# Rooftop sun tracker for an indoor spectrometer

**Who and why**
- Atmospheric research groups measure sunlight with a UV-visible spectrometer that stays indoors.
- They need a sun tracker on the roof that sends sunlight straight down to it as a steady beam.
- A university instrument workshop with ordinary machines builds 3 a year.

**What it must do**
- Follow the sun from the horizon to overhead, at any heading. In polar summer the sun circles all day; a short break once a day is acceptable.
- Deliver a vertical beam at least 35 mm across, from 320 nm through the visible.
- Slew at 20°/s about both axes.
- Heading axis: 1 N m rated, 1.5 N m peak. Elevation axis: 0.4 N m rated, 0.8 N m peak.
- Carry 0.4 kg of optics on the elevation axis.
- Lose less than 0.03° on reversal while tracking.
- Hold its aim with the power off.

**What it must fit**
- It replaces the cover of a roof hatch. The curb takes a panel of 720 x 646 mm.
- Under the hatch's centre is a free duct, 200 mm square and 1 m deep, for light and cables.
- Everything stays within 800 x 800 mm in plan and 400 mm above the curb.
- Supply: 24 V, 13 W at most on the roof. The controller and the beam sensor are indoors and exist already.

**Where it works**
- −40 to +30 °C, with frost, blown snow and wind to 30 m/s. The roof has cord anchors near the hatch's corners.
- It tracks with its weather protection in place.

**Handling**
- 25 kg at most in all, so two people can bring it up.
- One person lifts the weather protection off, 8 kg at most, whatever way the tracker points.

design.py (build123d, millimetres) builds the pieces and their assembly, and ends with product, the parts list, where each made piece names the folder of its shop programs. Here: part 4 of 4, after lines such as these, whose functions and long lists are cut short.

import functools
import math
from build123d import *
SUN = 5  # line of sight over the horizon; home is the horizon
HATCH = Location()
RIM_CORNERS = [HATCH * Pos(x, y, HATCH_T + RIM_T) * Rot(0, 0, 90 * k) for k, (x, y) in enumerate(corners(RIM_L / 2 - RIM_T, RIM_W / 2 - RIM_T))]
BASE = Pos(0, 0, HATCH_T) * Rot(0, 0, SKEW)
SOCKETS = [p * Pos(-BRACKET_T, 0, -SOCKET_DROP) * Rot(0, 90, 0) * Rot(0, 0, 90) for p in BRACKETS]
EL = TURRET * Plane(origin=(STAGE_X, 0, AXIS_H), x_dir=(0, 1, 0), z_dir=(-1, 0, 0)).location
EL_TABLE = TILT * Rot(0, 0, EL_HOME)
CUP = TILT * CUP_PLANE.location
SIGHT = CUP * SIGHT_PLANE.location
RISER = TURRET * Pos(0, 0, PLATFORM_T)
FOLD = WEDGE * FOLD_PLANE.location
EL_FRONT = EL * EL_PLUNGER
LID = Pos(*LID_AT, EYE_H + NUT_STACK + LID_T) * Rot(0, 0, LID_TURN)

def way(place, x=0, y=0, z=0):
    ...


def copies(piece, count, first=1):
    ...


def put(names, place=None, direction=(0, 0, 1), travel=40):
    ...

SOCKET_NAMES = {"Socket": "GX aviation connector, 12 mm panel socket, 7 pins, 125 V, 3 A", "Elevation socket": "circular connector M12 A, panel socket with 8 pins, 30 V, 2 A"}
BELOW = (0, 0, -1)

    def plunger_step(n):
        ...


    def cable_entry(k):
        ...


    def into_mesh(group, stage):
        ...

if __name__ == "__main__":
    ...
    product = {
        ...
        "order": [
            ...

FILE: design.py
            {"group": "elevation stage", "steps": [
                put("Elevation housing-1"), put(copies("Elevation dowel", 2), EL, BELOW),
                put("Wave washer-1", EL, BELOW), put(["Elevation bearing outer-1", "Elevation bearing inner-1"], EL, BELOW), put("Elevation table-1", EL),
                {"put": ["Key-1"], "path": [way(EL_TABLE, 2, 0, 0), way(EL, 0, 0, -25)]}, put("@elevation gear", EL, BELOW),
                into_mesh("@elevation drive", EL), put("Carrier dowel-2", EL), put(copies("Carrier screw", 2, 3), EL),
                put("Plunger plate-1", EL_FRONT), put(copies("Plunger plate screw", 2), EL_FRONT), plunger_step(2), put("Grease plug-1", EL_FRONT),
                put("Home board-2", EL, BELOW), put(copies("Board screw", 2, 3), EL, BELOW),
                put("@bearing lid", EL, BELOW), put(copies("Elevation lid screw", 2), EL, BELOW), put("Lock ring-1", EL, BELOW)]},
            {"group": "pinned platform", "steps": [put("Platform-1"), put(copies("Upright dowel", 2), EL)]},
            {"group": "fixed mirror", "steps": [put("Mirror plate-1"), put("Fixed mirror-1", FOLD, BELOW)]},
            {"group": "mirror mount", "steps": [
                put("Wedge riser-1"), put(copies("Wedge dowel", 2), RISER), put("Wedge-1", RISER), put(copies("Wedge screw", 4), RISER, BELOW),
                put(copies("Tilt spring", 3), FOLD), put("@fixed mirror", FOLD), put(copies("Adjuster", 3), FOLD),
                *[put(f"Wedge {piece}-{k}", RISER, (0, side, 0)) for piece in ("edging", "cheek") for k, side in ((1, -1), (2, 1))]]},
            *[{"group": f"socket {k}", "steps": [
                put(f"Socket bracket-{k}"), {"put": [f"{socket} {part}-1" for part in ("shell", "insert", "pins")], "path": [way(place, z=-12), [0, 0, -20]]},
                put(f"{socket} nut-1", place), *cable_entry(k + 1)]}
              for k, (socket, place) in enumerate(zip(SOCKET_NAMES, SOCKETS), 1)],
            {"group": "mirror cell", "steps": [
                put("Mirror cup-1"), put(copies("Cup dowel", 2), CUP, BELOW), put("Elevation mirror-1", CUP), put("Mirror O-ring-1", CUP), put("Mirror bezel-1", CUP),
                put("Sight-1", SIGHT), put("Sight screw-1", SIGHT)]},
            {"group": "tracker", "steps": [
                put("Stage seat-1"), put(copies("Post", 4), BASE, BELOW), put(copies("Seat screw", 4), BASE),
                put("@azimuth stage", BASE), put(copies("Azimuth mounting screw", 4), BASE, BELOW), put("Foot-1", BASE, BELOW),
                put("Base plate-1", BASE, BELOW), put(copies("Foot screw", 4), BASE, BELOW),
                put("@socket 1", BASE, BELOW), put("@socket 2", BASE, BELOW), put(copies("Bracket screw", 4), BASE, BELOW),
                put("Cable guide-1", BASE, BELOW), put(copies("Guide screw", 2), BASE, BELOW),
                put("@pinned platform", BASE), put(copies("Platform screw", 4), BASE), put("Upright-1", EL), put(copies("Upright screw", 3), EL),
                put("@elevation stage", EL), put(copies("Elevation mounting screw", 4), EL, BELOW),
                put("Mirror shaft-1", EL, travel=80), put(copies("Flange screw", 4), EL),
                put("@mirror cell", CUP, travel=90), put("Cup screw-1", EL, travel=80), put("@mirror mount", BASE, travel=110), put(copies("Riser screw", 2), BASE, travel=100),
                put("Cable clip-1", EL, (0, 1, 0), 35), put("Clip screw-1", EL), {"put": ["Clip nut-1"], "path": [way(EL, z=-5), way(EL, y=35)]},
                put("Motor cover-1", EL, (0, 1, 0), 65), put(copies("Cover screw", 2), EL)]},
            {"group": "dome", "steps": [
                put("Dome board-1"), put(copies("Tee nut", 20), LID, BELOW), put(copies("Dome cleat", 4), LID, BELOW), put(copies("Cleat screw", 8), LID, BELOW), put("Rim gasket-1", LID, BELOW),
                put("Dome seal-1", LID), put("Dome-1", LID), put(copies("Dome block", 20), LID),
                put(copies("Block screw", 20), LID), put(copies("Eye washer", 4), LID, BELOW), put(copies("Eye nut", 4), LID, BELOW),
                put(copies("Eye bolt", 4), LID, BELOW, 50), put(copies("Eye washer", 4, 5), LID), put(copies("Eye nut", 4, 5), LID)]},
            put("Hatch panel-1"), put(copies("Rim end", 2), HATCH), put(copies("Rim side", 2), HATCH), put(copies("Rim screw", 24), HATCH),
            put("Edge seal-1", HATCH), put("Edge batten-1", HATCH), put(copies("Batten screw", 7), HATCH), put(copies("Rim corner", 4), HATCH),
            *[put(copies("Corner screw", 2, 4 * k + first), place, side, 15) for k, place in enumerate(RIM_CORNERS) for first, side in ((1, (0, 1, 0)), (3, (1, 0, 0)))],
            *[put(copies("Corner nut", 2, 4 * k + first), place, side, 15) for k, place in enumerate(RIM_CORNERS) for first, side in ((1, (0, -1, 0)), (3, (-1, 0, 0)))],
            put("@tracker", HATCH, travel=60), put(copies("Base screw", 4), HATCH), put("@dome", HATCH, travel=60),
        ],
        "show": [
            {"move": {"azimuth": 100, "elevation": -SUN}, "seconds": 1.2},
            {"move": {"azimuth": 0, "elevation": 30}, "seconds": 1.5, "steady": True},
            {"move": {"azimuth": -100, "elevation": -SUN}, "seconds": 1.5, "steady": True},
            {"move": {"azimuth": -170, "elevation": 90 - SUN}, "seconds": 1.2},
            {"move": {"azimuth": 0, "elevation": 0}, "seconds": 1.4},
        ],
        "spec": {"grams": 20000, "volts": 24, "watts": 13, "loads": [{"joint": "azimuth", "newton_metres": 1.5}, {"joint": "elevation", "newton_metres": 0.8}]},
    }
